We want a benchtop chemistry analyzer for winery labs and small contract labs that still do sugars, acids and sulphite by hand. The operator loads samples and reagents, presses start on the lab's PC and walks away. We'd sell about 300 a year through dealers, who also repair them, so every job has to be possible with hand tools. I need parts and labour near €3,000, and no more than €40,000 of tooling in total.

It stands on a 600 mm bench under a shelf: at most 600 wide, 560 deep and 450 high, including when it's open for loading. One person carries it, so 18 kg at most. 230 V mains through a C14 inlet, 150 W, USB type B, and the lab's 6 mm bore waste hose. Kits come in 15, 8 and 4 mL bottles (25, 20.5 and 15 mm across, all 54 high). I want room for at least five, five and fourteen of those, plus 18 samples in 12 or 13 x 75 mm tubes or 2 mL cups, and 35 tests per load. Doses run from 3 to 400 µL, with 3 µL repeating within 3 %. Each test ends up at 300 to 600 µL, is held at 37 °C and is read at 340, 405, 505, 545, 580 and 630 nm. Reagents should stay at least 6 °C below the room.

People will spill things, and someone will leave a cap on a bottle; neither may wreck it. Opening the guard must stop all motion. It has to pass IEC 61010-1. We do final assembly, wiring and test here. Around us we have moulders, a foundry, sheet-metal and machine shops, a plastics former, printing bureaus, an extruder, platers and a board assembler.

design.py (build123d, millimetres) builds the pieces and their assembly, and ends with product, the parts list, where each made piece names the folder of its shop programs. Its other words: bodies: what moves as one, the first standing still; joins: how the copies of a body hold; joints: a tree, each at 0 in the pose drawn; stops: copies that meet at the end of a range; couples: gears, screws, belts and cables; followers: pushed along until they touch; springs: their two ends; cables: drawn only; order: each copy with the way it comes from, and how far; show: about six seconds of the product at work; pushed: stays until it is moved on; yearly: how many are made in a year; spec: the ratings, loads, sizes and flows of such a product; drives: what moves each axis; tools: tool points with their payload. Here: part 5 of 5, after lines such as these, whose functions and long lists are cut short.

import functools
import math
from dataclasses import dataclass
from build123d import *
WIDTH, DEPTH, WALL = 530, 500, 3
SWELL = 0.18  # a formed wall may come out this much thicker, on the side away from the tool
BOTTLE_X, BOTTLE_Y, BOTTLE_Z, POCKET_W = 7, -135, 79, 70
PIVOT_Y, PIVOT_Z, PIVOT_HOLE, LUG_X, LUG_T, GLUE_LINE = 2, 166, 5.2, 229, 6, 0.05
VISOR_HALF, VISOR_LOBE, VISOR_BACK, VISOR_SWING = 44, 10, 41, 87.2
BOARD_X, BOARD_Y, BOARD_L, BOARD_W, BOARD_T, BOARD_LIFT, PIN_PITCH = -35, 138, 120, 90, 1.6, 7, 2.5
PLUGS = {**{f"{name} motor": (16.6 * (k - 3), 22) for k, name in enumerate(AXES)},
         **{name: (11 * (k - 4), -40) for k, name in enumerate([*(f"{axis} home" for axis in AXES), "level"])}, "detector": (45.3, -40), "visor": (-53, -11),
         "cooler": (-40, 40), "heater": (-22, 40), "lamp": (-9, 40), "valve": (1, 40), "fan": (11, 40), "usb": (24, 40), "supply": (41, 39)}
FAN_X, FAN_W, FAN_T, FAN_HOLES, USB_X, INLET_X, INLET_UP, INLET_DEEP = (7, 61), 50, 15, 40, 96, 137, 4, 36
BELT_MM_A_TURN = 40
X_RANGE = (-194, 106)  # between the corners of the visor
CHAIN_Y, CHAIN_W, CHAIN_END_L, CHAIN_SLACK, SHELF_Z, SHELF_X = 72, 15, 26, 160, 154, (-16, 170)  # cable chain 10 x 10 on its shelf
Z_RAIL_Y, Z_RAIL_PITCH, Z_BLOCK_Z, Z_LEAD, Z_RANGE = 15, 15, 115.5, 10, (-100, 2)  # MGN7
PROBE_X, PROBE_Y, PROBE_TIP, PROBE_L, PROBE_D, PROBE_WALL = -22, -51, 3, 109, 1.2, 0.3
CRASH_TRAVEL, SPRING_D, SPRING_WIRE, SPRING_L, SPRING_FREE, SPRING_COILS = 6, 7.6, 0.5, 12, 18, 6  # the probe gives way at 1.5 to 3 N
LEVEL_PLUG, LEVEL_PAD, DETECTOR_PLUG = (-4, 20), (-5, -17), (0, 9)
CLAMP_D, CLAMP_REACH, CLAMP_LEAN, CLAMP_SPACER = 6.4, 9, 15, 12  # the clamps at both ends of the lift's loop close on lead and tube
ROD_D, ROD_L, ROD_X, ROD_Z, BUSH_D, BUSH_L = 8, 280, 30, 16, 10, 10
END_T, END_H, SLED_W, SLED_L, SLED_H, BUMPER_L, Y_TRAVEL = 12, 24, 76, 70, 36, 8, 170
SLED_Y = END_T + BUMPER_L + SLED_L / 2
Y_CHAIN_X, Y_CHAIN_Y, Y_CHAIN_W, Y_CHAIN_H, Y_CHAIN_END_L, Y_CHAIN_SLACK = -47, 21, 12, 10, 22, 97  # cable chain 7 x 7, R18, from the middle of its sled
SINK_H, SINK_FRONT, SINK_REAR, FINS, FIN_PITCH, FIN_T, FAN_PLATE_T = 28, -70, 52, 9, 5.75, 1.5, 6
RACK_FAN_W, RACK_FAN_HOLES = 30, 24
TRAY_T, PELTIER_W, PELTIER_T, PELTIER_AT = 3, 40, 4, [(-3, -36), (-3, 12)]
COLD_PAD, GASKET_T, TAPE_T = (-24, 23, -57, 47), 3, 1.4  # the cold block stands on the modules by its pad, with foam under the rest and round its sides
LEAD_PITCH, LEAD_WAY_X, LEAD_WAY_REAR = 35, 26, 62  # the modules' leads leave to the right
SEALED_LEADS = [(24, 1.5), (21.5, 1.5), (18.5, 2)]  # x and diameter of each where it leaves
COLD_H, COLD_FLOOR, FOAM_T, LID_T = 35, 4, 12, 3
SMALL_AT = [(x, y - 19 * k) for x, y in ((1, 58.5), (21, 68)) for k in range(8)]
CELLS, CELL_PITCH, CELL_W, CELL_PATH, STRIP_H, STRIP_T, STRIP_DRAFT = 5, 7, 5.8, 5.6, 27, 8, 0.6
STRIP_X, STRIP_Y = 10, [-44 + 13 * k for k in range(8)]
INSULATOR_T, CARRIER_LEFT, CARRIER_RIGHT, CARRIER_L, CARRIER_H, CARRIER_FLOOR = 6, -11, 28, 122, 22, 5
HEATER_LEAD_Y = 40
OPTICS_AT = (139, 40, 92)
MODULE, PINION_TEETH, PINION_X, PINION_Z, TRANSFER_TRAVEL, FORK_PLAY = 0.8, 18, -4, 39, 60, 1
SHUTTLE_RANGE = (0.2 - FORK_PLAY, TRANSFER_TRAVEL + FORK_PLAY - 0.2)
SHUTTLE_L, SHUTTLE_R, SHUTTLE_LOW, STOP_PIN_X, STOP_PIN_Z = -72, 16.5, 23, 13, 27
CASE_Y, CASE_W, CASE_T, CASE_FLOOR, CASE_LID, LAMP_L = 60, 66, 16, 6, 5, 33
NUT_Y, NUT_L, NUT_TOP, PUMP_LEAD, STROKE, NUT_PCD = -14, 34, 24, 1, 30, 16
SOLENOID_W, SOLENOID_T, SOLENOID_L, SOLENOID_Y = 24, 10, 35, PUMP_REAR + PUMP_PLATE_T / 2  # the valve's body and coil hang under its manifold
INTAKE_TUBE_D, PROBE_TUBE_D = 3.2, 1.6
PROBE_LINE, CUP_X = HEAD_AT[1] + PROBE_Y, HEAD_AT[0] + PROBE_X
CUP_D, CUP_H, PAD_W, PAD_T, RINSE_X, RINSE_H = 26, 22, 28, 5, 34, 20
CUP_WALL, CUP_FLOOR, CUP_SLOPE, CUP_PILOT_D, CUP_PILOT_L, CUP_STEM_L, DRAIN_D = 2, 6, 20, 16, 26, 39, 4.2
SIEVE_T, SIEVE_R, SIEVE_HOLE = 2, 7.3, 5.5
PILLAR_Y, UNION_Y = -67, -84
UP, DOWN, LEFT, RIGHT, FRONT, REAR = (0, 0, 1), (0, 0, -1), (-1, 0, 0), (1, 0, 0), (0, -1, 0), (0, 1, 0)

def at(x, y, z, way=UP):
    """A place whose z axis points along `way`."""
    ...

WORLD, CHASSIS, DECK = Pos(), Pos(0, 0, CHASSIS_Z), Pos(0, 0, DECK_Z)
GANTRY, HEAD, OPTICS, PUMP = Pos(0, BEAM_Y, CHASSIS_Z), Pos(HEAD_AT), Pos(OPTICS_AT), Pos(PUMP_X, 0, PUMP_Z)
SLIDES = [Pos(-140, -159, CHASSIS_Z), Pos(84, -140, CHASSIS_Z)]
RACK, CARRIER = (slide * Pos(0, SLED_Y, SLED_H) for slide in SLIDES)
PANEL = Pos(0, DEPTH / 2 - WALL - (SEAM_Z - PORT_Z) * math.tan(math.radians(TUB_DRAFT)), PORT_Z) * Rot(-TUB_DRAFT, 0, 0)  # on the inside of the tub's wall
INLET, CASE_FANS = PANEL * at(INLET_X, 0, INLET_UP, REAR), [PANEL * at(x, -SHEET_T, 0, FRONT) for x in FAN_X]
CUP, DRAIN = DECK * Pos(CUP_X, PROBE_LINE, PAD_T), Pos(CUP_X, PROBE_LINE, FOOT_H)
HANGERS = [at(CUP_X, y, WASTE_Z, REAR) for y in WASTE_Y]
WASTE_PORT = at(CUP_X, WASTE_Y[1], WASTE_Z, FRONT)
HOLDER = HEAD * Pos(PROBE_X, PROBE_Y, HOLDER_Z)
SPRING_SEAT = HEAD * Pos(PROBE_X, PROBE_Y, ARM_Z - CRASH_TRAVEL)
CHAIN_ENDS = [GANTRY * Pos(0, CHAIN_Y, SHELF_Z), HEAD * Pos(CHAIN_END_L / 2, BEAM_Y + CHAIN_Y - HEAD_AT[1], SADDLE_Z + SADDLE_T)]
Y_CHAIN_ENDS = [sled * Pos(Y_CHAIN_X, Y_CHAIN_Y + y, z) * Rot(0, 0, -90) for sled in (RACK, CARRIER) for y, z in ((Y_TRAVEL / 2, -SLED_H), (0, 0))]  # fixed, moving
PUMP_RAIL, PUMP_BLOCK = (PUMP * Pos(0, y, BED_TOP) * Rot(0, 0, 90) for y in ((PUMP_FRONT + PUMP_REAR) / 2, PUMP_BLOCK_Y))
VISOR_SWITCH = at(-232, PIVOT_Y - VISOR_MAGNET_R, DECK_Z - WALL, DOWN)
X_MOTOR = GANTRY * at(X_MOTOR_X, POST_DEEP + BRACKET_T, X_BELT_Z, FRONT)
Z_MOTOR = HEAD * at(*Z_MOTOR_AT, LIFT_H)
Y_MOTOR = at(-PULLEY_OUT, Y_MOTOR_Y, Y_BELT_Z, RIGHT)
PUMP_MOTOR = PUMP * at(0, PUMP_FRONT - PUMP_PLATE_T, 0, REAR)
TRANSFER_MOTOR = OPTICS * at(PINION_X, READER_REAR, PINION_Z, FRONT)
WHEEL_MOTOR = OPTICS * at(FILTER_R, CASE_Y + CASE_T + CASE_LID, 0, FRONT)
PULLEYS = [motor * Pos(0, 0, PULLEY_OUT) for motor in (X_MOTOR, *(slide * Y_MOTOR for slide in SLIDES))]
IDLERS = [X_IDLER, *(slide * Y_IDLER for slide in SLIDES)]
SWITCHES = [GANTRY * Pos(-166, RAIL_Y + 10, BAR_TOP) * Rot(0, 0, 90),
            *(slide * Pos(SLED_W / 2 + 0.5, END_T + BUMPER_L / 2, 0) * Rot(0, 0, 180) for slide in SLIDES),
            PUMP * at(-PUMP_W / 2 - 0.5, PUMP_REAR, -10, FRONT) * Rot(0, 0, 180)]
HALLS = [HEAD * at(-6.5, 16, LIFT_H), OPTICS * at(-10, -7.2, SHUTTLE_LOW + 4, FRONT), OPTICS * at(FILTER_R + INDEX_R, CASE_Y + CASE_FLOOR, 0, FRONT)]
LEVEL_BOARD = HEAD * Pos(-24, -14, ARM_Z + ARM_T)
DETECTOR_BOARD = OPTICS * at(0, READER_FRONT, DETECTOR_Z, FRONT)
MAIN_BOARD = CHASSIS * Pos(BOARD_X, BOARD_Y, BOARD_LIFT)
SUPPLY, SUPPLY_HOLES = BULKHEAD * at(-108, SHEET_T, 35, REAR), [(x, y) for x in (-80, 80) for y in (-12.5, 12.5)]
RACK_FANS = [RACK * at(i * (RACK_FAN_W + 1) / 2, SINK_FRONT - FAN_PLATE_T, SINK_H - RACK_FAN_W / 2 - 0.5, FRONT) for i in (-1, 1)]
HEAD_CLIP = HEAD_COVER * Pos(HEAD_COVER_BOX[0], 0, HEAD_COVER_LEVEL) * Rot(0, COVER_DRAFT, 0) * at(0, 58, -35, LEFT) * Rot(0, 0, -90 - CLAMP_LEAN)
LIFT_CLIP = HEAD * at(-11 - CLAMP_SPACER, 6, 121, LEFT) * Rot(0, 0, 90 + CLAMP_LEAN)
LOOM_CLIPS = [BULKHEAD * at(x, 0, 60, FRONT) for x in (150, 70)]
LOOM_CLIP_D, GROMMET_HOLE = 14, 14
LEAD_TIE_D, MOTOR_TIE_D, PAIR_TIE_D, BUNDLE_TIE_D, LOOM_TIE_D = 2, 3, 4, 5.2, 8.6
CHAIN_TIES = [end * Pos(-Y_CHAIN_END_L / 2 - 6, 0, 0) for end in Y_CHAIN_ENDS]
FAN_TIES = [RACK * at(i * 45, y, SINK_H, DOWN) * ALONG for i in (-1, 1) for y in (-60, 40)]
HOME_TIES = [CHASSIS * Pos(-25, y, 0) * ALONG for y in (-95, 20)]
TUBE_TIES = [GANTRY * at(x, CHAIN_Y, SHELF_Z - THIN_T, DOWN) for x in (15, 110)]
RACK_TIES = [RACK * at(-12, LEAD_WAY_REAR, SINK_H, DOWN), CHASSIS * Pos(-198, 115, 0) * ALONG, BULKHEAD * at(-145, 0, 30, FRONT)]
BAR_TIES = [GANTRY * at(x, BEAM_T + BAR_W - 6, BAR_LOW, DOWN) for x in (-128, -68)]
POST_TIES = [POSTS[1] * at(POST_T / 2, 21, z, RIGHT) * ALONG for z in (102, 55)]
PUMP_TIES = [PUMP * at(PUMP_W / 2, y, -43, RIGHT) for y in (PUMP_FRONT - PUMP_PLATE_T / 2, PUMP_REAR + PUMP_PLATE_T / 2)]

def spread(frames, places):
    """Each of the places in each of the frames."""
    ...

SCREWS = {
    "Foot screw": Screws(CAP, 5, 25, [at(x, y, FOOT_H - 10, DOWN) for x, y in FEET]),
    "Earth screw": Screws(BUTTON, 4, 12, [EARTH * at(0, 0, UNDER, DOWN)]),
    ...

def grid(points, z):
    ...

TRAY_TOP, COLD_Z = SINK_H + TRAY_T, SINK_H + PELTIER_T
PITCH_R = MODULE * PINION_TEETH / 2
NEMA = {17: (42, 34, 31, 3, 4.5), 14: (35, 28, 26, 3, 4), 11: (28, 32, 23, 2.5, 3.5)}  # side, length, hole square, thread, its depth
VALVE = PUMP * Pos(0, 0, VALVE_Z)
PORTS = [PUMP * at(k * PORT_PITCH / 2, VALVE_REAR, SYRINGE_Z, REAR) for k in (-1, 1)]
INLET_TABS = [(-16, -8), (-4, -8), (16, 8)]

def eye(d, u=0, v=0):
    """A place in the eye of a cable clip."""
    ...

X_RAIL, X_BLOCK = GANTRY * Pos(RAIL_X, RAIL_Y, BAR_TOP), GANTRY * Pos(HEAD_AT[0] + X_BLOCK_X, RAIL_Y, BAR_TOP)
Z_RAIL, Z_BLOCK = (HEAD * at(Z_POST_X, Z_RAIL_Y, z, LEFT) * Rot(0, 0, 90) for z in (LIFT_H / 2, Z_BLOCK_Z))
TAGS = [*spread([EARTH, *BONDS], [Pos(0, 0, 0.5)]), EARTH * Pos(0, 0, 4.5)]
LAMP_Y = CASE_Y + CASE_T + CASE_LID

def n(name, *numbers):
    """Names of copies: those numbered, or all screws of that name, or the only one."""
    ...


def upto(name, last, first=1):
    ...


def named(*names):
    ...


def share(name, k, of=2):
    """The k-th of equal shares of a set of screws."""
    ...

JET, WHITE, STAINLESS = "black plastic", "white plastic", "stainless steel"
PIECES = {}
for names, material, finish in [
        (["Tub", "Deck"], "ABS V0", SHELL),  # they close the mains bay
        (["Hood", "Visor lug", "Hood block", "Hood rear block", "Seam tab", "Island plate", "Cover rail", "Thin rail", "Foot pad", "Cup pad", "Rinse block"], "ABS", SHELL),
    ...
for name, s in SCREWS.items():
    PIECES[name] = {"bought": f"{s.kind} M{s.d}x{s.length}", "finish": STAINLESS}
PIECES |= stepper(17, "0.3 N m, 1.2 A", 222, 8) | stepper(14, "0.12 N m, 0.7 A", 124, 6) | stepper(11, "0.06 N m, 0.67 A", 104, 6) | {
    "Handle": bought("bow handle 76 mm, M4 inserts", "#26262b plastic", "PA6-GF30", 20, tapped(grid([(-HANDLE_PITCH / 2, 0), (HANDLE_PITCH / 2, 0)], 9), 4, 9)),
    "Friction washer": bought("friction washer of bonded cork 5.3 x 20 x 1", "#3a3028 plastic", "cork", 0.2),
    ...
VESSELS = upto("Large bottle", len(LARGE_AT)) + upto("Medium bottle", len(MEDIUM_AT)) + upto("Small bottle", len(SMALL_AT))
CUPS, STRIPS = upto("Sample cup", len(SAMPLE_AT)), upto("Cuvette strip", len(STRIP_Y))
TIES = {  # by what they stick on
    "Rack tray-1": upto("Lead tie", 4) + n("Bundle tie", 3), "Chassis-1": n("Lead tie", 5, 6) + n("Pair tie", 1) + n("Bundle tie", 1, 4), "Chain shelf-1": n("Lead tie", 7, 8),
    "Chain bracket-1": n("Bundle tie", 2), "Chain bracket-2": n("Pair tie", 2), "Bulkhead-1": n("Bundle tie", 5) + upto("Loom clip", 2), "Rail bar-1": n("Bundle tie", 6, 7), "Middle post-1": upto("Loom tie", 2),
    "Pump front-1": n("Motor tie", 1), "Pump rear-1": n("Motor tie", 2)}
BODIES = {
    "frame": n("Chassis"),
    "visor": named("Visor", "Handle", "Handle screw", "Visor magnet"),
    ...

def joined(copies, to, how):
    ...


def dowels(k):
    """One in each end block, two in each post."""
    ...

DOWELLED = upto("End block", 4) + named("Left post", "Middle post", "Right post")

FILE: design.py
JOINS = [
    *joined(upto("Foot pad", 4) + upto("Drain hanger", 2), "Tub-1", "glue"), ["Drip tray-1", "Chassis-1", "glue"], ["Rear dam-1", "Chassis-1", "glue"],
    *joined(upto("Foot nut", 4) + upto("Chassis nut", 6) + upto("Standoff", 4), "Chassis-1", "press"),
    *joined(upto("Sheet nut", 8), "Bulkhead-1", "press"), *joined(upto("Sheet nut", 15, 9), "Rear panel-1", "press"),
    *joined(n("Sheet nut", 16, 17), "Spill cover-1", "press"), *joined(n("Sheet nut", 18, 19), "Chain shelf-1", "press"),
    *(join for k, host in enumerate(DOWELLED, 1) for join in joined(dowels(k), host, "press")), *joined(upto("Lid pin", 2), "Cold block-1", "press"),
    ["Visor magnet-1", "Visor-1", "glue"], ["Visor switch-1", "Deck-1", "glue"], ["Sink cut-out-1", "Heat sink-1", "glue"], ["Ring magnet-1", "Probe holder-1", "glue"],
    ["Holder clip-1", "Probe holder-1", "snap"], ["Wash well-1", "Wash cup-1", "rests"], ["Rinse cup-1", "Rinse block-1", "rests"],
    *joined(upto("Visor lug", 2) + upto("Hood block", 2) + upto("Hood rear block", 2) + named("Cup pad", "Rinse block"), "Deck-1", "glue"),
    *joined(upto("Seam tab", 6) + named("Cover rail", "Thin rail", "Island plate"), "Deck-1", "glue"),
    *joined(upto("Bush", 4), "Sled-1", "press"), *joined(upto("Bush", 8, 5), "Sled-2", "press"),
    *joined(upto("Bumper", 2), "Slide rod-1", "press"), *joined(upto("Bumper", 4, 3), "Slide rod-3", "press"),
    *joined(named("Jacket", "Jacket wall", "Sample row", "Foam gasket", "Lead seal"), "Rack tray-1", "glue"), *joined(named("Jacket spacer", "Rack thermistor", "Foam tape"), "Cold block-1", "glue"), ["Heater-1", "Carrier-1", "glue"],
    *joined(VESSELS, "Cold block-1", "rests"), ["Foam insert-1", "Cold block-1", "glue"], *[["Rack lid-1", wall, "rests"] for wall in named("Jacket", "Jacket wall")],
    *joined(CUPS, "Rack tray-1", "rests"), *joined(STRIPS[:-1], "Carrier-1", "rests"),
    ["Hall switch-1", "Top plate-1", "glue"], ["Hall switch-2", "Reader front-1", "glue"], ["Hall switch-3", "Wheel case-1", "glue"],
    ["Magnet-1", "Slider-1", "glue"], *joined(n("Magnet", 2) + upto("Filter", 6), "Filter wheel-1", "glue"),
    ["Stop pin-1", "Reader back-1", "press"], ["Photodiode-1", "Detector board-1", "solder"], ["Lens-1", "Light tube-1", "glue"], ["Lens-2", "Wheel lid-1", "glue"],
    *joined(upto("Pump bearing outer", 2), "Pump rear-1", "press"),  # their inner rings slide on the journal, between its shoulder and the lock nut
    ["Lift bearing outer-1", "Top plate-1", "press"], ["Lift bearing inner-1", "Lift screw-1", "press"], ["Lift nut-1", "Slider-1", "glue"], ["Probe-1", "Probe holder-1", "glue"],
    *(join for base, ties in TIES.items() for join in joined(ties, base, "glue")),
    ["Prime bottle-1", "Bottle stand-1", "rests"], ["Syringe cover-1", "Deck-1", "rests"], *[["Cuvette cover-1", rail, "rests"] for rail in named("Cover rail", "Thin rail")],
]


def hinge(name, place, on="frame"):
    return {"name": name, "type": "hinge", "on": on, "moves": name, "at": list(place.position), "axis": list(place.z_axis.direction)}


def slide(name, place, axis, travel, on="frame"):
    return {"name": name, "type": "slide", "on": on, "moves": name, "at": list(place.position), "axis": list(axis), "range": list(travel)}


WELL, CELL = (RACK * Pos(*SMALL_AT[11], 0)).position, (CARRIER * Pos(STRIP_X - 2 * CELL_PITCH, STRIP_Y[-1], 0)).position
OVER_WELL, OVER_CELL = {"carriage": WELL.X - CUP_X, "rack": PROBE_LINE - WELL.Y}, {"carriage": CELL.X - CUP_X, "carrier": PROBE_LINE - CELL.Y}
AT_READER = {"carrier": OPTICS_AT[1] - CELL.Y}
JOINTS = [
    slide("carriage", X_BLOCK, RIGHT, X_RANGE), {**slide("lift", Z_BLOCK, UP, Z_RANGE, "carriage"), "after": OVER_CELL},
    slide("rack", SLIDES[0] * Pos(0, SLED_Y, ROD_Z), REAR, (0, Y_TRAVEL)), slide("carrier", SLIDES[1] * Pos(0, SLED_Y, ROD_Z), REAR, (0, Y_TRAVEL)),
    slide("shuttle", OPTICS * Pos(0, 0, SHUTTLE_LOW + 4), RIGHT, SHUTTLE_RANGE), slide("syringe", PUMP_BLOCK, FRONT, (0, STROKE)),
    {**slide("strip", CARRIER * Pos(STRIP_X, STRIP_Y[-1], INSULATOR_T + CARRIER_FLOOR), RIGHT, (0, TRANSFER_TRAVEL), "carrier"), "lifts_off": True, "comes_out": True, "after": AT_READER},
    slide("probe", HOLDER, UP, (0, CRASH_TRAVEL), "lift"),
    hinge("filter wheel", WHEEL_MOTOR), hinge("transfer motor", TRANSFER_MOTOR), hinge("pump motor", PUMP_MOTOR),
    hinge("lift screw", HEAD, "carriage"), hinge("lift motor", Z_MOTOR, "carriage"),
    *(hinge(f"{name} motor", place) for name, place in zip(("carriage", "rack", "carrier"), PULLEYS)),
    *(hinge(f"{name} idler", place * Rot(180 * (k > 0), 0, 0)) for k, (name, place) in enumerate(zip(("carriage", "rack", "carrier"), IDLERS))),
    {**hinge("visor", at(0, PIVOT_Y, PIVOT_Z, RIGHT)), "range": [0, VISOR_SWING], "holds_by": ["Friction washer-1", "Visor-1"]},
]
STOPS = [{"joint": joint, "at": end, "between": pair} for joint, end, *pair in [
    ("carriage", X_RANGE[0], "X block-1", "Buffer-1"), ("carriage", X_RANGE[1], "X block-1", "Buffer-2"),
    ("lift", Z_RANGE[0], "Z block-1", "Z foot-1"), ("lift", Z_RANGE[1], "Slider-1", "Top plate-1"),
    ("rack", 0, "Sled-1", "Bumper-1"), ("rack", Y_TRAVEL, "Sled-1", "Bumper-2"), ("carrier", 0, "Sled-2", "Bumper-3"), ("carrier", Y_TRAVEL, "Sled-2", "Bumper-4"),
    *(("shuttle", end, "Shuttle-1", "Stop pin-1") for end in SHUTTLE_RANGE), ("strip", 0, STRIPS[-1], "Carrier-1"),
    ("probe", 0, "Probe holder-1", "Probe arm-1"), ("probe", CRASH_TRAVEL, "Holder clip-1", "Probe arm-1"),
    ("syringe", 0, "Pump block-1", "Buffer-3"), ("syringe", STROKE, "Pump block-1", "Buffer-4"),
    ("visor", 0, "Handle-1", "Hood-1"), ("visor", VISOR_SWING, "Visor-1", "Deck-1")]]
COUPLES = [
    *(couple for k, (name, belt, clamp) in enumerate([("carriage", "X belt-1", "X belt clamp-1"), ("rack", "Slide belt-1", "Belt clamp-1"), ("carrier", "Slide belt-2", "Belt clamp-2")], 1) for couple in (
        {"follows": f"{name} motor", "drive": name, "ratio": -360 / BELT_MM_A_TURN, "between": [f"Pulley-{k}", clamp], "belt": belt},
        {"follows": f"{name} idler", "drive": f"{name} motor", "between": [f"Idler-{k}", f"Pulley-{k}"], "belt": belt})),
    {"follows": "lift screw", "drive": "lift", "ratio": -360 / Z_LEAD, "between": ["Lift screw-1", "Lift nut-1"], "unit": True},
    {"follows": "lift motor", "drive": "lift screw", "between": ["Z pulley-1", "Screw pulley-1"], "belt": "Z belt-1"},
    {"follows": "pump motor", "drive": "syringe", "ratio": 360 / PUMP_LEAD, "between": ["Pump screw-1", "Pump nut-1"], "unit": True},
    {"follows": "transfer motor", "drive": "shuttle", "ratio": math.degrees(1 / PITCH_R), "between": ["Pinion-1", "Shuttle-1"]},
]
# Peak forces are what the motors hold, through pulley, screw or pinion, less friction; rated ones are what is left at speed.
DRIVES = [{"joint": joint, "by": [f"Motor {size}-{k}", f"Rotor {size}-{k}"], "rated": rated, "peak": peak, "speed": speed} for joint, size, k, rated, peak, speed in [
    ("carriage", 42, 1, 28, 42, 300), ("lift", 35, 1, 20, 42, 150), ("rack", 42, 2, 28, 42, 100), ("carrier", 42, 3, 28, 42, 80),
    ("shuttle", 28, 1, 5, 7.5, 50), ("filter wheel", 28, 2, 0.04, 0.06, 1080), ("syringe", 42, 4, 150, 300, 10)]]


def put(copies, way=None, travel=40):
    copies = [copies] if isinstance(copies, str) else copies
    step = {"put": [c if c[0] == "@" or c.rpartition("-")[2].isdigit() else f"{c}-1" for c in copies]}
    return [{**step, "from": list(way), "travel": travel} if way else step]


def fix(name, copies=None):
    """Steps that drive the screws of a set, those of one direction together."""
    ways = {}
    for copy in copies or n(name):
        way = SCREWS[name].places[int(copy.rpartition("-")[2]) - 1].z_axis.direction
        ways.setdefault(tuple(round(v, 5) + 0.0 for v in way), []).append(copy)
    return [step for way, some in ways.items() for step in put(some, way, SCREWS[name].length + 2)]


def aside(name, way, travel, *steps):
    """A group that is built on the bench and then put in."""
    return [{"group": name, "steps": [step for some in steps for step in some]}, *put(f"@{name}", way, travel)]


def belt_on(belt):
    return [{"put": [belt], "in_place": "wound"}]


def motor(size, k, way):
    return put([f"Motor {size}-{k}", f"Rotor {size}-{k}"], way, 30)


def idler(k, way):
    return put([f"Idler hub-{k}", f"Idler-{k}"], way, 20) + fix("Idler screw", n("Idler screw", k))


def earth(k, way, stud):
    return fix(stud.rpartition("-")[0], [stud]) + [step for name in ("Earth washer", "Earth tag", "Earth nut") for step in put(f"{name}-{k}", way, 10)]


def dowelled(k):
    return put(DOWELLED[k - 1]) + put(dowels(k), DOWN, 10)


def y_slide(k):
    """The guide goes on loose, so that each block slides along the rods to its dowel's hole. Then the blocks are screwed down, the left rod is locked, and last the right."""
    rods, locks = upto("Slide rod", 2 * k, 2 * k - 1), share("Rod set screw", k)
    return [
        *put(f"Home switch-{k + 1}", UP), *fix("Switch screw", n("Switch screw", k + 1)), *put(f"Slide chain end-{2 * k - 1}", UP), *fix("Slide chain screw", share("Slide chain screw", 2 * k - 1, 4)),
        *aside(f"guide {k}", UP, 60, dowelled(2 * k - 1), put(rods, REAR, 20), put(f"Bumper-{2 * k - 1}", REAR, ROD_L),
               aside(f"sled {k}", REAR, ROD_L, put(f"Sled-{k}"), put(n("Bush", 4 * k - 3, 4 * k - 2), FRONT, 15), put(n("Bush", 4 * k - 1, 4 * k), REAR, 15),
                     put(f"Flag-{k}", RIGHT, 10), fix("Flag screw", n("Flag screw", k)), put(f"Chain bracket-{k}", LEFT, 10), fix("Chain bracket screw", share("Chain bracket screw", k)),
                     put(n("Slide chain end", 2 * k) + TIES[f"Chain bracket-{k}"], UP, 15), fix("Slide chain screw", share("Slide chain screw", 2 * k, 4))),
               put(f"Bumper-{2 * k}", REAR, 30), aside(f"rear block {k}", REAR, 20, dowelled(2 * k))),
        *fix("End block screw", share("End block screw", k)), *fix("Rod set screw", locks[:2]), *fix("Rod set screw", locks[2:]),
        *aside(f"idler {k}", UP, 50, put(f"Idler post-{k}"), idler(k + 1, LEFT)), *fix("Idler post screw", share("Idler post screw", k)),
        *aside(f"slide drive {k}", UP, 80, put(f"Motor bracket-{k}"), motor(42, k + 1, LEFT), fix("Slide motor screw", share("Slide motor screw", k)),
               put(f"Pulley-{k + 1}", RIGHT, 30), fix("Pulley set screw", n("Pulley set screw", k + 1))),
        *fix("Motor bracket screw", share("Motor bracket screw", k)), *belt_on(f"Slide belt-{k}"), *put(f"Belt clamp-{k}", UP), *fix("Belt clamp screw", share("Belt clamp screw", k))]


PANEL_OUT = INLET.z_axis.direction
ORDER = [step for steps in [
    put("Chassis"), put(upto("Foot nut", 4), UP), put(upto("Standoff", 4) + upto("Chassis nut", 6), DOWN), put("Drip tray", UP), put(n("Rear dam") + TIES["Chassis-1"], UP),
    earth(1, UP, "Earth screw-1"), put("Earth tag-4", UP, 10), put("Earth nut-4", UP, 10), put("Main board", UP), fix("Main board screw"),
    aside("bulkhead", UP, 90, put("Bulkhead"), put(upto("Sheet nut", 4), UP, 5), put(upto("Sheet nut", 8, 5), DOWN, 5), put(upto("Grommet", 2), FRONT, 10),
          earth(2, REAR, "Bond screw-1"), put("Power supply", REAR), fix("Supply screw")), fix("Bulkhead screw"),
    aside("rear panel", REAR, 60, put("Rear panel"), put(upto("Sheet nut", 11, 9), UP, 5), put(upto("Sheet nut", 15, 12), -PANEL_OUT, 10), earth(3, -PANEL_OUT, "Bond screw-2"),
          put("Mains inlet", PANEL_OUT), fix("Inlet screw"), put(n("USB socket") + upto("Case fan", 2), -PANEL_OUT), fix("USB screw"), fix("Case fan screw")),
    fix("Panel screw"), y_slide(1), y_slide(2), put(TIES["Bulkhead-1"], FRONT, 10),
    aside("heat sink", UP, 40, put("Heat sink"), put("Fan plate", FRONT), fix("Fan plate screw"), put(upto("Rack fan", 2), FRONT), fix("Rack fan screw"), put("Sink cut-out", LEFT, 10)), fix("Sink screw"),
    aside("rack tray", UP, 40, put("Rack tray"), put("Sample row", UP), fix("Sample row screw"), put(TIES["Rack tray-1"], DOWN, 5)), put(upto("Tray sleeve", 4), UP, 10), fix("Tray screw"),
    put(upto("Peltier module", 2), UP), [{"put": n("Lead seal"), "in_place": "poured"}], put("Foam gasket", UP),
    aside("cold block", UP, 50, put("Cold block"), put("Rack thermistor", DOWN), belt_on("Foam tape-1"), put("Jacket spacer", LEFT, 5), put(upto("Lid pin", 2), UP, 10)), fix("Cold block screw"),
    put("Jacket", UP, 70), fix("Jacket screw"), put("Jacket wall", UP, 70), put(n("Small nut", 2, 3), UP, 25), fix("Lap screw"), put("Foam insert", UP),
    put("Insulator", UP), fix("Insulator screw"), aside("carrier", UP, 40, put("Carrier"), put("Heater", DOWN)), fix("Carrier screw"),
    put("Fence", UP, 60), fix("Fence screw"),
    aside("pump", UP, 130, put("Pump front"), motor(42, 4, FRONT), fix("Pump motor screw"), put("Coupling", REAR), put("Pump screw", REAR), fix("Coupling screw"),
          aside("pump guide", DOWN, 30, put("Pump bed"), put(["Pump rail", "Pump block"], UP), fix("Pump rail screw", n("Pump rail screw", 1, 2)),
                [{**step, "aside": {"Pump block-1": [0, -44, 0]}} for step in fix("Pump rail screw", n("Pump rail screw", 3, 4))], put(n("Buffer", 3, 4), UP, 15)),
          aside("nut block", REAR, 65, put("Nut block"), put("Pump nut", REAR, 30), fix("Lead nut screw"), put("Flag-3", LEFT, 10), fix("Flag screw", n("Flag screw", 3))),
          aside("pump rear", REAR, 30, put("Pump rear"), put(["Pump bearing outer-1", "Pump bearing inner-1"], FRONT, 10),
                put(["Pump bearing outer-2", "Pump bearing inner-2"], REAR, 10), put("Home switch-4", FRONT), fix("Switch screw", n("Switch screw", 4))),
          put("Lock nut-3", REAR, 10), fix("Nut block screw"), fix("Pump bed screw"), put("Plunger finger", UP), fix("Finger screw"), put(upto("Motor tie", 2), RIGHT, 10)), fix("Pump plate screw"),
    aside("photometer", UP, 200, dowelled(7),
          aside("reader", FRONT, 30, put("Reader back"), put("Stop pin", FRONT, 15),
                aside("transfer motor", REAR, 30, put(["Motor 28-1", "Rotor 28-1"]), put("Pinion", FRONT, 25), fix("Pinion screw")), fix("Transfer motor screw"),
                aside("shuttle", FRONT, 20, put("Shuttle"), put("Screw magnet", FRONT, 8)), put("Reader front", FRONT, 25), fix("Reader joint screw"), put("Hall switch-2", FRONT, 15),
                aside("detector", FRONT, 15, put("Detector board"), put("Photodiode", REAR, 10)), fix("Detector screw")), fix("Reader screw"),
          aside("light tube", REAR, 20, put("Light tube"), put("Lens-1", REAR, 10)),
          aside("wheel case", REAR, 20, put("Wheel case"), put("Hall switch-3", FRONT, 15)), fix("Wheel case screw"),
          aside("wheel", REAR, 30, put("Wheel lid"), put("Lens-2", REAR, 10), put("Lamp house", REAR), fix("Lamp house screw"), motor(28, 2, REAR), fix("Wheel motor screw"),
                aside("filters", FRONT, 25, put("Filter wheel"), put(upto("Filter", 6), REAR, 10), put("Magnet-2", FRONT, 10)), fix("Wheel screw"), put("Lamp", REAR), fix("Lamp screw")),
          fix("Wheel lid screw")), fix("Post screw", share("Post screw", 3, 3)),
    aside("left post", UP, 40, dowelled(5)), fix("Post screw", share("Post screw", 1, 3)),
    aside("middle post", UP, 60, dowelled(6), aside("spill cover", RIGHT, 20, put("Spill cover"), put(n("Sheet nut", 16, 17), RIGHT, 5)), fix("Spill cover screw"),
          put(TIES["Middle post-1"], RIGHT, 10)),
    fix("Post screw", share("Post screw", 2, 3)), put("Shield", UP, 70), fix("Shield screw"),
    aside("chain shelf", REAR, 20, put("Chain shelf"), put(n("Sheet nut", 18, 19) + TIES["Chain shelf-1"], DOWN, 5), put("Chain end-1", UP), fix("Chain screw", share("Chain screw", 1))), fix("Shelf screw"),
    put(["Bottle stand", "Pillar"], UP), fix("Stand screw"), fix("Pillar screw"),
    aside("tub", DOWN, 100, put("Tub"), put(upto("Foot pad", 4), UP), put("Drain union", DOWN), put("Drain nut", UP),
          put(upto("Drain hanger", 2), DOWN), put("Waste port", REAR), put("Drain nut-2", FRONT, 25)), put(upto("Foot", 4), DOWN), fix("Foot screw"), fix("Tub screw"),
    aside("deck", UP, 130, put("Deck"), put(upto("Visor lug", 2) + upto("Hood block", 2) + upto("Hood rear block", 2) + named("Cup pad", "Rinse block", "Tube union"), UP), put("Wash cup", UP, 50), fix("Cup screw"), put("Wash well", UP, 45),
          put(upto("Seam tab", 6) + named("Union nut", "Visor switch"), DOWN, 25), put("Thin rail", RIGHT, 10), put("Cover rail", LEFT, 10), put("Island plate", REAR, 10)),
    fix("Ledge screw"), fix("Island screw"), fix("Wall screw"),
    aside("syringe", UP, 50, put("Valve"), put(["Syringe barrel", "Plunger"], FRONT, 10), put(["Tube fitting", "Probe fitting"], REAR, 10)), fix("Valve screw"), fix("Plunger screw"),
    aside("rail bar", UP, 40, put("Rail bar"), put(TIES["Rail bar-1"], DOWN, 10)), fix("Bar screw"), put(["X rail", "X block"], UP), fix("X rail screw"), put(upto("Buffer", 2) + n("Home switch"), UP), fix("Switch screw", n("Switch screw", 1)),
    put("Beam", FRONT, 15), fix("Beam screw"),
    aside("x drive", REAR, 25, put("X motor plate"), motor(42, 1, REAR), fix("X motor screw"), put("Pulley-1", FRONT, 30), fix("Pulley set screw", n("Pulley set screw", 1))),
    aside("x idler", UP, 70, put("X idler plate"), idler(1, FRONT)), fix("X bracket screw"), belt_on("X belt-1"),
    put("Saddle", UP), fix("Saddle screw"), put("X belt clamp", REAR, 25), fix("X clamp screw"), put("Chain end-2", UP), fix("Chain screw", share("Chain screw", 2)),
    aside("head", FRONT, 20, put("Z post"), put(["Z rail", "Z block"], LEFT), fix("Z rail screw"),
          aside("slider", LEFT, 30, put("Slider"), put(["Lift nut", "Magnet-1"], UP, 20), put("Probe arm", LEFT), fix("Arm screw"),
                aside("probe", UP, 100, put("Probe holder"), put("Probe", DOWN, 50), put("Ring magnet", UP, 20)),
                put("Probe spring", DOWN, 90), put("Holder clip", LEFT, 15), put("Level board", UP), fix("Level board screw")),
          fix("Slider screw"), put("Clip spacer", LEFT, 30), put("Head clip-2", LEFT, 20), fix("Lift clip screw"),
          put("Z foot", DOWN), fix("Z foot screw"), put("Lift screw", UP, 160), put("Bearing keeper", UP, 25),
          aside("top plate", UP, 30, put("Top plate"), put(["Lift bearing outer", "Lift bearing inner"], DOWN, 10), put("Hall switch-1", UP, 15), motor(35, 1, DOWN), fix("Z motor screw")),
          fix("Top plate screw"), put("Lift spacer", UP, 20), aside("z belt", UP, 25, put(["Screw pulley", "Z pulley"]), belt_on("Z belt-1")), fix("Screw pulley screw"), fix("Z pulley screw"),
          put("Head plate", REAR), fix("Z post screw"), fix("Lock screw")), fix("Head plate screw"),
    aside("head cover", UP, 110, put("Head cover"), put("Head clip", LEFT, 10), put("Small nut-1", RIGHT, 10), fix("Clip screw")), fix("Head cover screw"),
    put("Probe cover", FRONT, 80), fix("Probe cover screw"),
    [{"put": n("Board cover"), "path": [[0, 0, 72], [0, 56, 0], [0, 0, 200]]}], fix("Board cover screw"),  # once every lead is plugged in
    put(VESSELS + CUPS + STRIPS, UP, 70), put("Rack lid", UP, 20), put("Rinse cup", UP, 20),
    put(["Prime bottle", "Bottle cap"], UP, 100), aside("cuvette cover", UP, 30, put("Cuvette cover"), put("Wire pull", UP), fix("Pull screw")),
    put("Friction washer-1", RIGHT, 10), put("Friction washer-2", LEFT, 10), aside("visor", UP, 230, put("Visor"), put("Visor magnet", LEFT, 10), put("Handle", UP), fix("Handle screw")),
    put("Pivot washer-3", RIGHT, 10), put("Pivot washer-4", LEFT, 10), put("Disc spring-1", RIGHT, 10), put("Disc spring-2", LEFT, 10),
    put(upto("Pivot washer", 2), FRONT), put(upto("Lock nut", 2), FRONT), fix("Pivot screw"),
    put("Syringe cover", UP, 25), put("Hood", UP, 250), fix("Hood screw"), fix("Hood rear screw"),
] for step in steps]


def cable(d, finish, *points):
    """A run through points on the frame, or (body, point); at each it heads between its neighbours."""
    points = [p if isinstance(p, tuple) and isinstance(p[0], str) else ("frame", p) for p in points]
    spots = [p.position if isinstance(p, Location) else Vector(p) for _, p in points]
    legs = [(b - a).normalized() for a, b in zip(spots, spots[1:])]
    ways = [(a + b).normalized() for a, b in zip([legs[0], *legs], [*legs, legs[-1]])]
    return {"d": d, "finish": finish, "through": [[body, [round(v, 2) for v in p], [round(v, 3) for v in way]] for (body, _), p, way in zip(points, spots, ways)]}

def twin(*points):
    """A red and a black wire of 1 side by side, which part at both ends for their pins."""
    through, across, pairs = cable(2, LEAD, *points)["through"], Vector(RIGHT), []
    for k, (body, p, way) in reversed(list(enumerate(through))):
        across = (across - Vector(way) * across.dot(Vector(way))).normalized()
        apart = 1 if 0 < k < len(through) - 1 else PIN_PITCH
        pairs.insert(0, [(body, Vector(p) + across * (side * apart / 2)) for side in (-1, 1)])
    return [cable(1, colour, *wire) for colour, wire in zip((RED, LEAD), zip(*pairs))]


def on(body, *points):
    return [(body, p) for p in points]


def plug(name, pins=0):
    """Down into a socket of the main board, so many pins from its middle."""
    return [MAIN_BOARD * Pos(*PLUGS[name], z) * Pos(PIN_PITCH * pins, 0, 0) for z in (20, BOARD_T + 0.5)]


def loom(k):
    """The k-th place in the loom that crosses behind the carrier's track, from right to left, and dips under the board's cover."""
    spots = spread(LOOM_CLIPS, [eye(LOOM_CLIP_D, 3.1 * (k // 3 - 1), 3.1 * (k % 3 - 1))])
    return [*spots, Pos(-26, -2, -6) * spots[1], Pos(-46, -9, -18) * spots[1]]


def right_side(k):
    """Along the right of the photometer, into the loom."""
    x, z = 201 + 3.4 * (k % 3), 84 + 3.4 * (k // 3)
    return [(x, 105, z), (x - 2, 150, z + 9), Pos(28, -4, 0) * loom(k)[0], *loom(k)]


CHAINS = {"carriage": (CHAIN_ENDS, CHAIN_END_L, CHAIN_W, CHAIN_SLACK),
          "rack": (Y_CHAIN_ENDS[:2], Y_CHAIN_END_L, Y_CHAIN_H, Y_CHAIN_SLACK), "carrier": (Y_CHAIN_ENDS[2:], Y_CHAIN_END_L, Y_CHAIN_H, Y_CHAIN_SLACK)}


def chain(body, dy=0, dz=0):
    """From the end on a slide, round the chain's bend, to the fixed end; the offset of a line changes sides in the bend."""
    ends, length, height, slack = CHAINS[body]
    lower, upper = (end * Pos(length / 2, 0, height / 2) for end in ends)
    x1, _, z1 = (lower.inverse() * upper).position
    x, r, run = (slack + x1) / 2, z1 / 2 + dz, min(10, (slack - x1) / 6)
    bend = [(x + r * math.sin(a), dy, z1 / 2 + r * math.cos(a)) for a in map(math.radians, (10, 45, 90, 135, 170))]
    return on(body, upper * Pos(0, dy, dz), upper * Pos(run, dy, dz)) + [lower * Pos(p) for p in [(x - run, dy, z1 + dz), *bend, (x - run, dy, -dz), (x - 3 * run, dy, -dz), (10, dy, -dz), (0, dy, -dz), (-9, dy, -dz)]]


def head_loop(k):
    """Through the carriage's chain."""
    dy, dz = ((2.6, 0.3), (1.2, 2.8), (-1.6, 0), (1.5, -2.3))[k]
    return [("carriage", CHAIN_ENDS[1] * Pos(-14, dy, CHAIN_W / 2 + dz)), *chain("carriage", dy, dz)]


def down_post(k):
    """The k-th place in the loom that is tied down the middle post, and passes in a drip loop under the board's cover."""
    upper, lower = spread(POST_TIES, [eye(LOOM_TIE_D, *((-1.75, 2.15), (0.6, 3.25), (1.8, 0), (-1.75, -2.15), (-3.3, 0))[k])])
    return [Pos(0, 1, 20) * upper, upper, Pos(2, 0, -24) * upper, lower, Pos(0, 4, -17) * lower, Pos(0, 17, -27) * lower]


def off_shelf(k):
    """From the chain's fixed end, forward over the shelf's edge to the middle post."""
    out = Pos(head_loop(k)[-1].position)
    return [Pos(-14, -1, 0) * out, Pos(-26 + 1.5 * k, -16, 0) * out, Pos(0, 12, 30) * down_post(k)[0], *down_post(k)]


def along_bar(k, u):
    """Tied under the rail bar, then through the throat of the middle post."""
    left, right = spread(BAR_TIES, [eye(BUNDLE_TIE_D, u)])
    return [left, right, Pos(14, 1, -6) * right, Pos(25, 4, -24) * right, Pos(35, 4, -34) * right, *down_post(k)]


def lift_loop(u):
    """From the clamp on the slider, out of the probe cover, over in a free loop, and down into the clamp on the head cover."""
    first, second = spread([LIFT_CLIP, HEAD_CLIP], [eye(CLAMP_D, u)])
    loop = [HEAD * Pos(x, y + u * math.cos(a), z + u * math.sin(a)) for x, y, z, turn in LOOP for a in [math.radians(turn)]]
    back = [HEAD * Pos(x, y, z + u) for x, y, z in ((-41, 67, 67), (-40, 76, 65.5), (-36, 86, 69))] + [HEAD * Pos(-26, 96 + u, 74)]
    return [*on("lift", first * Pos(5, 0, 0), first, loop[0]), *on("carriage", *loop[1:], second * Pos(5, 0, 0), second, second * Pos(-5.5, 0.5, 0), *back)]


# x, y, z, and the way from lead to tube; 116 long between the clamps, which keeps the lead on a radius of about 19 at its tightest
LOOP = [(-29, 9, 131, 155), (-33.5, 14, 138.5, 135), (-42, 25, 143.5, 90), (-47.5, 40, 139, 50), (-48, 50, 125, 25), (-44, 55, 102, 5)]


def bundle(k):
    """The k-th place among the rack's five leads."""
    return 1.6 * math.cos(math.tau * k / 5), 1.6 * math.sin(math.tau * k / 5)


def rack_chain(k):
    """Tied at both ends of the rack's chain, then round the motor to the main board."""
    u, v = bundle(k)
    moving, fixed, side, rear = CHAIN_TIES[1] * eye(BUNDLE_TIE_D, u, v), CHAIN_TIES[0] * eye(BUNDLE_TIE_D, u, -v), RACK_TIES[1] * eye(BUNDLE_TIE_D, -u, -v), RACK_TIES[2] * eye(BUNDLE_TIE_D, -v, -u)
    return [*on("rack", Pos(0, 9, 1.5) * moving, moving, Pos(0, -10, 1) * moving), *chain("rack", u, v), fixed, Pos(0, 12, 0) * fixed, Pos(0, -20, 0) * side, side, Pos(0, 14, 0) * side, Pos(0, 42, 6) * side, Pos(-38, -5, -5) * rear, rear, Pos(36, -2, 2) * rear, *plug("cooler", (2, 0, -1.5, 0, -2.5)[k])]


def behind_sink(k):
    """Across the rack behind the sink, under the tray."""
    tie = RACK_TIES[0] * eye(BUNDLE_TIE_D, *bundle(k))
    return on("rack", Pos(22, 0, 0) * tie, tie, Pos(-17, 0, -1) * tie)


def out_of_tray(k):
    """Through the seal in the tray's way for the leads, and down behind the sink."""
    x = SEALED_LEADS[k][0]
    return on_rack(*((x, y, SINK_H + TRAY_T / 2) for y in (COLD_PAD[3] + 1, SINK_REAR)), (x - 2, 58.5 - k, SINK_H - 1.5))


def fan_lead(k):
    """Out of the fan's outer side, high over the idler, and tied under the tray along the sink."""
    side = 2 * k - 1
    return [("rack", RACK_FANS[k] * Pos(side * RACK_FAN_W / 2, 10, 5)), *on_rack((side * 37, SINK_FRONT - 11, SINK_H - 4), (side * 44, SINK_FRONT - 3, SINK_H - 2.5)),
            *on("rack", *spread(FAN_TIES[2 * k:2 * k + 2], [eye(LEAD_TIE_D)]))]


def carrier_lead(u):
    """From the heater, tied at both ends of the carrier's chain, to the main board."""
    fixed, moving = spread(CHAIN_TIES[2:], [eye(PAIR_TIE_D, u)])
    out = [(STRIP_X - 13, HEATER_LEAD_Y - u), (CARRIER_LEFT - 3, HEATER_LEAD_Y - u), (-25, 44 - u), (-36, 51 - u), (-45 + u, 47)]
    return [*on("carrier", *spread(CARRIER, grid(out, INSULATOR_T - 1.5)), moving), *chain("carrier", u), fixed, Pos(0, 14, 2) * fixed, (28 + u, 80, 58), (8 + u, 108, 73), (-40 + u, 165, 76), *plug("heater", u)]


def on_rack(*points):
    return on("rack", *(RACK * Pos(p) for p in points))


def module_lead(k, side):
    """Out of a corner of a Peltier module, into the tray's way for the leads."""
    x, y = PELTIER_AT[k]
    return [(x + PELTIER_W / 2 + out, y + side * LEAD_PITCH / 2, SINK_H + 2) for out in (0, 2)]


def terminal(k):
    return [SUPPLY * Pos(x, 9 * (k - 2), 18) for x in (103, 83)]


def inlet_tab(k, side):
    return [INLET * Pos(INLET_TABS[k][0] + side * out, INLET_TABS[k][1], 4 - INLET_DEEP) for out in (4.5, 6)]


def tag(k, x, y):
    return TAGS[k] * Pos(x, y, 0.8)


LEAD, SIGNAL, GREY, FEP, HOSE = "black rubber", "#55585e plastic", "#8b9096 plastic", "clear", "#e8e2d0 rubber"
BROWN, NEUTRAL, GREEN, RED = "#6b3d1e plastic", "#2b62c4 plastic", "#7fae2b plastic", "#b3261e plastic"
# Rails
#   230 V, 1 A: inlet, fuse and switch -> supply. The mains switch cuts everything.
#   Earth: inlet -> the chassis' stud, under a nut of its own -> supply, and the studs of the painted bulkhead and rear panel.
#   24 V, 8.4 A from the supply -> main board (fuse 6.3 A): seven A4988 drivers (0.7 to 1.2 A a phase, each switched off at rest), and by MOSFET the
#     two Peltier modules in series with the sink's cut-out (half their voltage, 0.9 A), heater (0.6 A), valve (0.1 A) and four fans (0.23 A).
#   12 V, 1 A from a converter on the board: lamp, by MOSFET. 5 V, 1 A from another: controller, switches, level and detector boards.
# Stop: the drivers' sleep line runs through the visor switch, so that lifting the visor cuts all drives; a service jumper bridges it for teaching.
#   The controller drops the same line when the Hall sensor on the level board sees the probe's holder rise.
# Each motor has its own four-core lead to its driver, each home switch a three-core lead to an input, the level board one of four cores, the detector one of five.
# The rack's five leads carry Peltier modules, fans and thermistor, the carrier's two heater and thermistor; each set runs in a chain, and is tied at both its ends.
CABLES = [
    cable(2.4, BROWN, *inlet_tab(0, -1), (100, 207, 98), (60, 204, 99), (10, 205, 97), *terminal(0)),
    cable(2.4, NEUTRAL, *inlet_tab(1, 1), (146, 205, 97), (136, 196, 96), (100, 199, 94), (60, 200, 93), (10, 203, 88), *terminal(1)),
    cable(2.4, GREEN, *inlet_tab(2, 1), (170, 211, 74), (182, 209, 52), tag(0, -3, -3)),
    cable(2.4, GREEN, tag(3, -4, 1), (160, 208, 48), (90, 205, 48), (30, 208, 52), (8, 208, 72), *terminal(2)),
    cable(2.4, GREEN, tag(3, 0, -4), (190, 199, 53), tag(1, 0, 4)),
    cable(2.4, GREEN, tag(3, -2, 4), (176, 226, 54), (152, 235, 62), tag(2, 4, 0)),
    cable(4.5, LEAD, *terminal(3.5)[::-1], (2, 197, 62), (2, 187, 62), (3, 180, 60), MAIN_BOARD * Pos(*PLUGS["supply"], BOARD_T + 0.5)),
    cable(3.5, LEAD, PANEL * Pos(USB_X, -24, 0), (98, 208, 81), (105, 192, 76), (106, 180, 78), (96, 169, 88), (70, 167, 90), (38, 166, 88), (22, 171, 77), (4, 174, 73), *plug("usb")),
    *(cable(2.6, LEAD, fan * Pos(FAN_W / 2 - 8, -FAN_W / 2, FAN_T - 3), (x + 22, 222, 54), (96, 212 + 3 * k, 58), (107 + 3 * k, 194, 73 + 2 * k), (107 + 3 * k, 178, 73.5 + 2 * k), (98, 164 - 3 * k, 87), (70, 163 - 3 * k, 89),
            (38, 162 - 3 * k, 87), (20, 166 - 3 * k, 76), (-8, 172, 74), *plug("fan")) for k, (fan, x) in enumerate(zip(CASE_FANS, FAN_X))),
    cable(2, SIGNAL, VISOR_SWITCH * Pos(0, -2.5, 2), (-233, -25, 146), (-234, 30, 115), (-228, 140, 96), (-205, 176, 92), (-150, 179, 90), (-106, 176, 80), (-94, 150, 76), *plug("visor")),
    cable(3, LEAD, X_MOTOR * Pos(21, -10, -22), (-137, 122, 218), (-135, 104, 216), (-141, 88, 215), (-138, 77, 216), *along_bar(3, -1), (-30, 98, 71), (-52, 132, 76), *plug("carriage motor")),
    cable(2, SIGNAL, SWITCHES[0] * Pos(-6, 3, 1), (-179, 74, 239), (-186, 82, 232), (-183, 80, 218), (-166, 70, 217), *along_bar(4, 1.5), (-29, 95, 72), (-48, 98, 74), *plug("carriage home")),
    cable(3, LEAD, SLIDES[0] * Y_MOTOR * Pos(21, 0, -20), (-172, 171, 63), (-157, 175, 64), (-115, 170, 73), *plug("rack motor")),
    cable(2, SIGNAL, SWITCHES[1] * Pos(-6, -3, 1), (-90, -138, 42), (-50, -139, 42), (-29, -126, 42), *spread(HOME_TIES, [eye(LEAD_TIE_D)]),
          (-25, 58, 46), (-26, 85, 60), (-31, 94, 67), (-56, 95, 72), *plug("rack home")),
    cable(3, LEAD, SLIDES[1] * Y_MOTOR * Pos(0, 21, -22), (44, 157, 89), (32, 156, 86), (22, 157, 76), (-15, 160, 74), *plug("carrier motor")),
    cable(2, SIGNAL, SWITCHES[2] * Pos(-6, -3, 1), (131, -105, 43), (135, 0, 43), (158, 35, 45), (187, 60, 54), *right_side(0), *plug("carrier home")),
    cable(3, LEAD, PUMP_MOTOR * Pos(0, 21, -22), (188, -135, 72), (202, -134, 63), (213, -121, 62), *spread(PUMP_TIES, [eye(MOTOR_TIE_D)]), (212, 25, 63), (206, 60, 70), *right_side(1), *plug("syringe motor")),
    cable(2, SIGNAL, SWITCHES[3] * Pos(-6, 3, 1), (152, -3, 80), (156, 14, 70), (190, 50, 69), *right_side(2), *plug("syringe home")),
    cable(3, LEAD, VALVE * Pos(0, SOLENOID_Y + SOLENOID_T / 2, 5 - SOLENOID_L), (188, 14, 122), (196, 19, 109), (201, 32, 99), (206, 60, 95), *right_side(5), *plug("valve")),
    cable(3, SIGNAL, DETECTOR_BOARD * Pos(*DETECTOR_PLUG, BOARD_T + 0.5), (140, 17, 106), (159, 14, 100), (189, 24, 92), *right_side(3), *plug("detector")),
    cable(2, SIGNAL, HALLS[1] * Pos(0, 0, 10), (130, 15, 117), (137, 12, 104), (161, 13, 95), (191, 22, 88), *right_side(4), *plug("shuttle home")),
    cable(2, SIGNAL, HALLS[2] * Pos(0, 0, 10), (176, 88, 92), (191, 84, 92), *right_side(6), *plug("wheel home")),
    cable(3, LEAD, WHEEL_MOTOR * Pos(8, 8, -NEMA[11][1]), (170, 163, 101), Pos(13, -3, 0) * loom(7)[0], *loom(7), *plug("wheel motor")),
    cable(3, LEAD, OPTICS * Pos(0, LAMP_Y + LAMP_L, 0), (136, 164, 95), Pos(-36, -1, 0) * loom(8)[0], *loom(8)[1:], *plug("lamp")),
    cable(3, LEAD, TRANSFER_MOTOR * Pos(0, 6, -NEMA[11][1]), (132, 97, 138), (112, 110, 138), (58, 125, 126), (38, 134, 98), (25, 141, 78), (-8, 152, 76), *plug("shuttle motor")),
    cable(1.5, LEAD, *on_rack(*module_lead(0, -1), (23.5, -48, SINK_H + 2), (24.5, -42, SINK_H + 2), (24.5, -34, SINK_H + 2), (24.5, 36, SINK_H + 1.8)), *out_of_tray(0), *behind_sink(2), *on_rack((-38, 57, 23.5), (-40, 48, 23.5))),
    cable(1.5, LEAD, *on_rack(*module_lead(0, 1), (22, -12, SINK_H + 2), *module_lead(1, -1)[::-1])),
    cable(1.5, LEAD, *on_rack(*module_lead(1, 1), (22, 35, SINK_H + 1.2), (22, 44, SINK_H + 1.2)), *out_of_tray(1), *behind_sink(4), *on_rack((-42, 59, 14)), *rack_chain(4)),
    cable(1.5, LEAD, *on_rack((-40, 48, 20.5), (-41, 54, 18), (-45, 55, 12)), *rack_chain(2)),
    cable(2, SIGNAL, *on_rack((19, 46, SINK_H + 2.2)), *out_of_tray(2), *behind_sink(0), *on_rack((-41, 57, 15)), *rack_chain(0)),
    *twin(*fan_lead(0), *on_rack((-45.5, 52, 24), (-47, 58, 15)), *rack_chain(3)),
    *twin(*fan_lead(1), *on_rack((44, 53, 25.5), (35, 62, 24)), *behind_sink(1), *on_rack((-43, 59, 16)), *rack_chain(1)),
    cable(2, LEAD, *carrier_lead(-1)), cable(2, SIGNAL, *carrier_lead(1)),
    *(cable(d, JET, *chain(body)[:-1]) for body, d in (("carriage", CHAIN_W - 1), ("rack", Y_CHAIN_H), ("carrier", Y_CHAIN_H))),
    cable(3, LEAD, *on("carriage", Z_MOTOR * Pos(0, 17.5, -20), *spread(HEAD, [Pos(30, 48, 106), Pos(-8, 54, 88), Pos(-12.5, 70, 85), Pos(-16, 92, 81)])),
          *head_loop(0), *off_shelf(0), (-26, 104, 72), (-40, 134, 76), *plug("lift motor")),
    cable(2, SIGNAL, *on("carriage", HALLS[0] * Pos(0, 0, 10), *spread(HEAD, [Pos(-7, 24, 152), Pos(-12, 42, 138), Pos(-16, 54, 92), Pos(-16, 70, 83), Pos(-19, 94, 82)])),
          *head_loop(1), *off_shelf(1), (-26, 96, 74), (-44, 101, 76), *plug("lift home")),
    cable(5, GREY, *on("lift", LEVEL_BOARD * Pos(*LEVEL_PLUG, BOARD_T + 0.5), HEAD * Pos(-28, 4.5, 105)), *lift_loop(-0.8), *head_loop(2), *off_shelf(2)[:-2], (-19, 74, 78), (-9, 90, 69), plug("level")[1]),
    cable(1, LEAD, *on("lift", LEVEL_BOARD * Pos(*LEVEL_PAD, BOARD_T + 0.5), HEAD * Pos(-28, -36, 104)), ("probe", HOLDER * Pos(0, PROBE_D / 2, 8))),  # a plug at the board, a crimped slip-on contact at the probe
    # Two ties bind the probe's tube to that lead
    *(cable(8, WHITE, *on("carriage", HEAD * Pos(x, y, z), HEAD * Pos(x, y, z) * Pos(way))) for (x, y, z, _), way in ((LOOP[2], (-1, 1.7, 0)), (LOOP[3], (-0.5, 1.5, -1.2)))),
    # Fluid: bottle -> valve -> syringe in tube of 3.2 x 1.6, syringe -> valve -> probe in FEP tube of 1.6 x 1, shrunk 8 over the probe.
    cable(INTAKE_TUBE_D, FEP, (BOTTLE_X, BOTTLE_Y, BOTTLE_Z + 4), (BOTTLE_X, BOTTLE_Y, BOTTLE_Z + 135), (BOTTLE_X, BOTTLE_Y, BOTTLE_Z + 147), (6, -124, 242), (5, -103, 244), (CUP_X, UNION_Y - 2, 222),
          (CUP_X, UNION_Y, 185), DECK * Pos(CUP_X, UNION_Y, 5)),
    cable(INTAKE_TUBE_D, FEP, DECK * Pos(CUP_X, UNION_Y, -10), (CUP_X + 2, UNION_Y, 128), (20, -60, 106), (26, -15, 104), (30, 65, 116), (65, 104, 150), (160, 114, 152), (187, 84, 149), (188, 46, 151),
          PORTS[0] * Pos(1, 0, 15), PORTS[0] * Pos(0, 0, 8), PORTS[0] * Pos(0, 0, -3)),
    cable(PROBE_TUBE_D, FEP, *on("probe", *(HEAD * Pos(PROBE_X, PROBE_Y, PROBE_TIP + PROBE_L + z) for z in (-8, 3))), *on("lift", *spread(HEAD, [Pos(-23, -38, 127), Pos(-25, -20, 120), Pos(-27, -6, 113)])),
          *lift_loop(2.5), *head_loop(3), (-14, 120, 203), (-22, 120, 196), (-14, 120, 188), *spread(TUBE_TIES, [eye(LEAD_TIE_D)]), (172, 117, 180), (194, 88, 156), (195, 44, 151),
          PORTS[1] * Pos(0, 0, 15), PORTS[1] * Pos(0, 0, 8), PORTS[1] * Pos(0, 0, -3)),
    # Silicone hoses of 9 x 6, tied on their barbs: straight down from the cup to the elbow in the tub's floor, and on to the waste port; drawn from tip to tip
    cable(9, HOSE, CUP * Pos(0, 0, -CUP_STEM_L), DRAIN * Pos(0, 0, 28)),
    cable(9, HOSE, DRAIN * Pos(0, 21, -12 - SWELL), HANGERS[0], WASTE_PORT * Pos(0, 0, 28)),
]

# One test, with the visor switch bridged: take reagent just under its falling level, dispense it, mix by drawing it up and expelling it,
# read the strip, and meanwhile flush the probe at the floor of the wash well with a full stroke from the bottle.
SHOW = [{"move": move, "seconds": seconds} for move, seconds in [
    (OVER_WELL, 0.8), ({"lift": -54}, 0.6), ({"lift": -57, "syringe": 24}, 0.6), ({"lift": 0}, 0.6),
    ({**OVER_CELL, "rack": 0}, 0.9), ({"lift": -90}, 0.7), ({"syringe": 0}, 0.6), ({"lift": -98, "syringe": 12}, 0.3), ({"syringe": 0}, 0.3), ({"lift": 0}, 0.7),
    ({**AT_READER, "carriage": 0}, 1), ({"shuttle": TRANSFER_TRAVEL, "lift": -43, "syringe": STROKE, "filter wheel": 180}, 1.2),
    ({"shuttle": SHUTTLE_RANGE[0], "syringe": 0, "filter wheel": 360}, 1.25), ({"shuttle": 0}, 0.2), ({"carrier": 0, "lift": 0}, 1)]]

product = {
    "name": "Benchtop discrete chemistry analyzer",
    "yearly": 300,
    "pieces": PIECES,
    "bodies": BODIES,
    "joins": JOINS,
    "joints": JOINTS,
    "stops": STOPS,
    "couples": COUPLES,
    "followers": [{"joint": "strip", "between": [STRIPS[-1], "Shuttle-1"], "pushed": True}],
    "springs": [{"copy": "Probe spring-1", "from": ["probe", list(SPRING_SEAT.position)], "to": ["lift", list((SPRING_SEAT * Pos(0, 0, SPRING_L)).position)]}],
    "drives": DRIVES,
    "tools": [{"on": "Probe-1", "at": list((HEAD * Pos(PROBE_X, PROBE_Y, PROBE_TIP)).position), "payload_kg": 0.001},
              {"on": "Cold block-1", "at": list((RACK * Pos(0, 0, COLD_Z + COLD_H)).position), "payload_kg": 0.4}],
    "cables": CABLES,
    "order": ORDER,
    "show": SHOW,
    "spec": {"size": [WIDTH, DEPTH, 400], "grams": 15000, "volts": 230, "watts": 150, "hot": {"Heater-1": 40},
             "flows": [{"of": "water", "bar": 0, "in": list((CUP * Pos(SIEVE_R, 0, CUP_H - 2)).position), "out": list((WASTE_PORT * Pos(0, 0, -16)).position), "bore": 3}]},
}
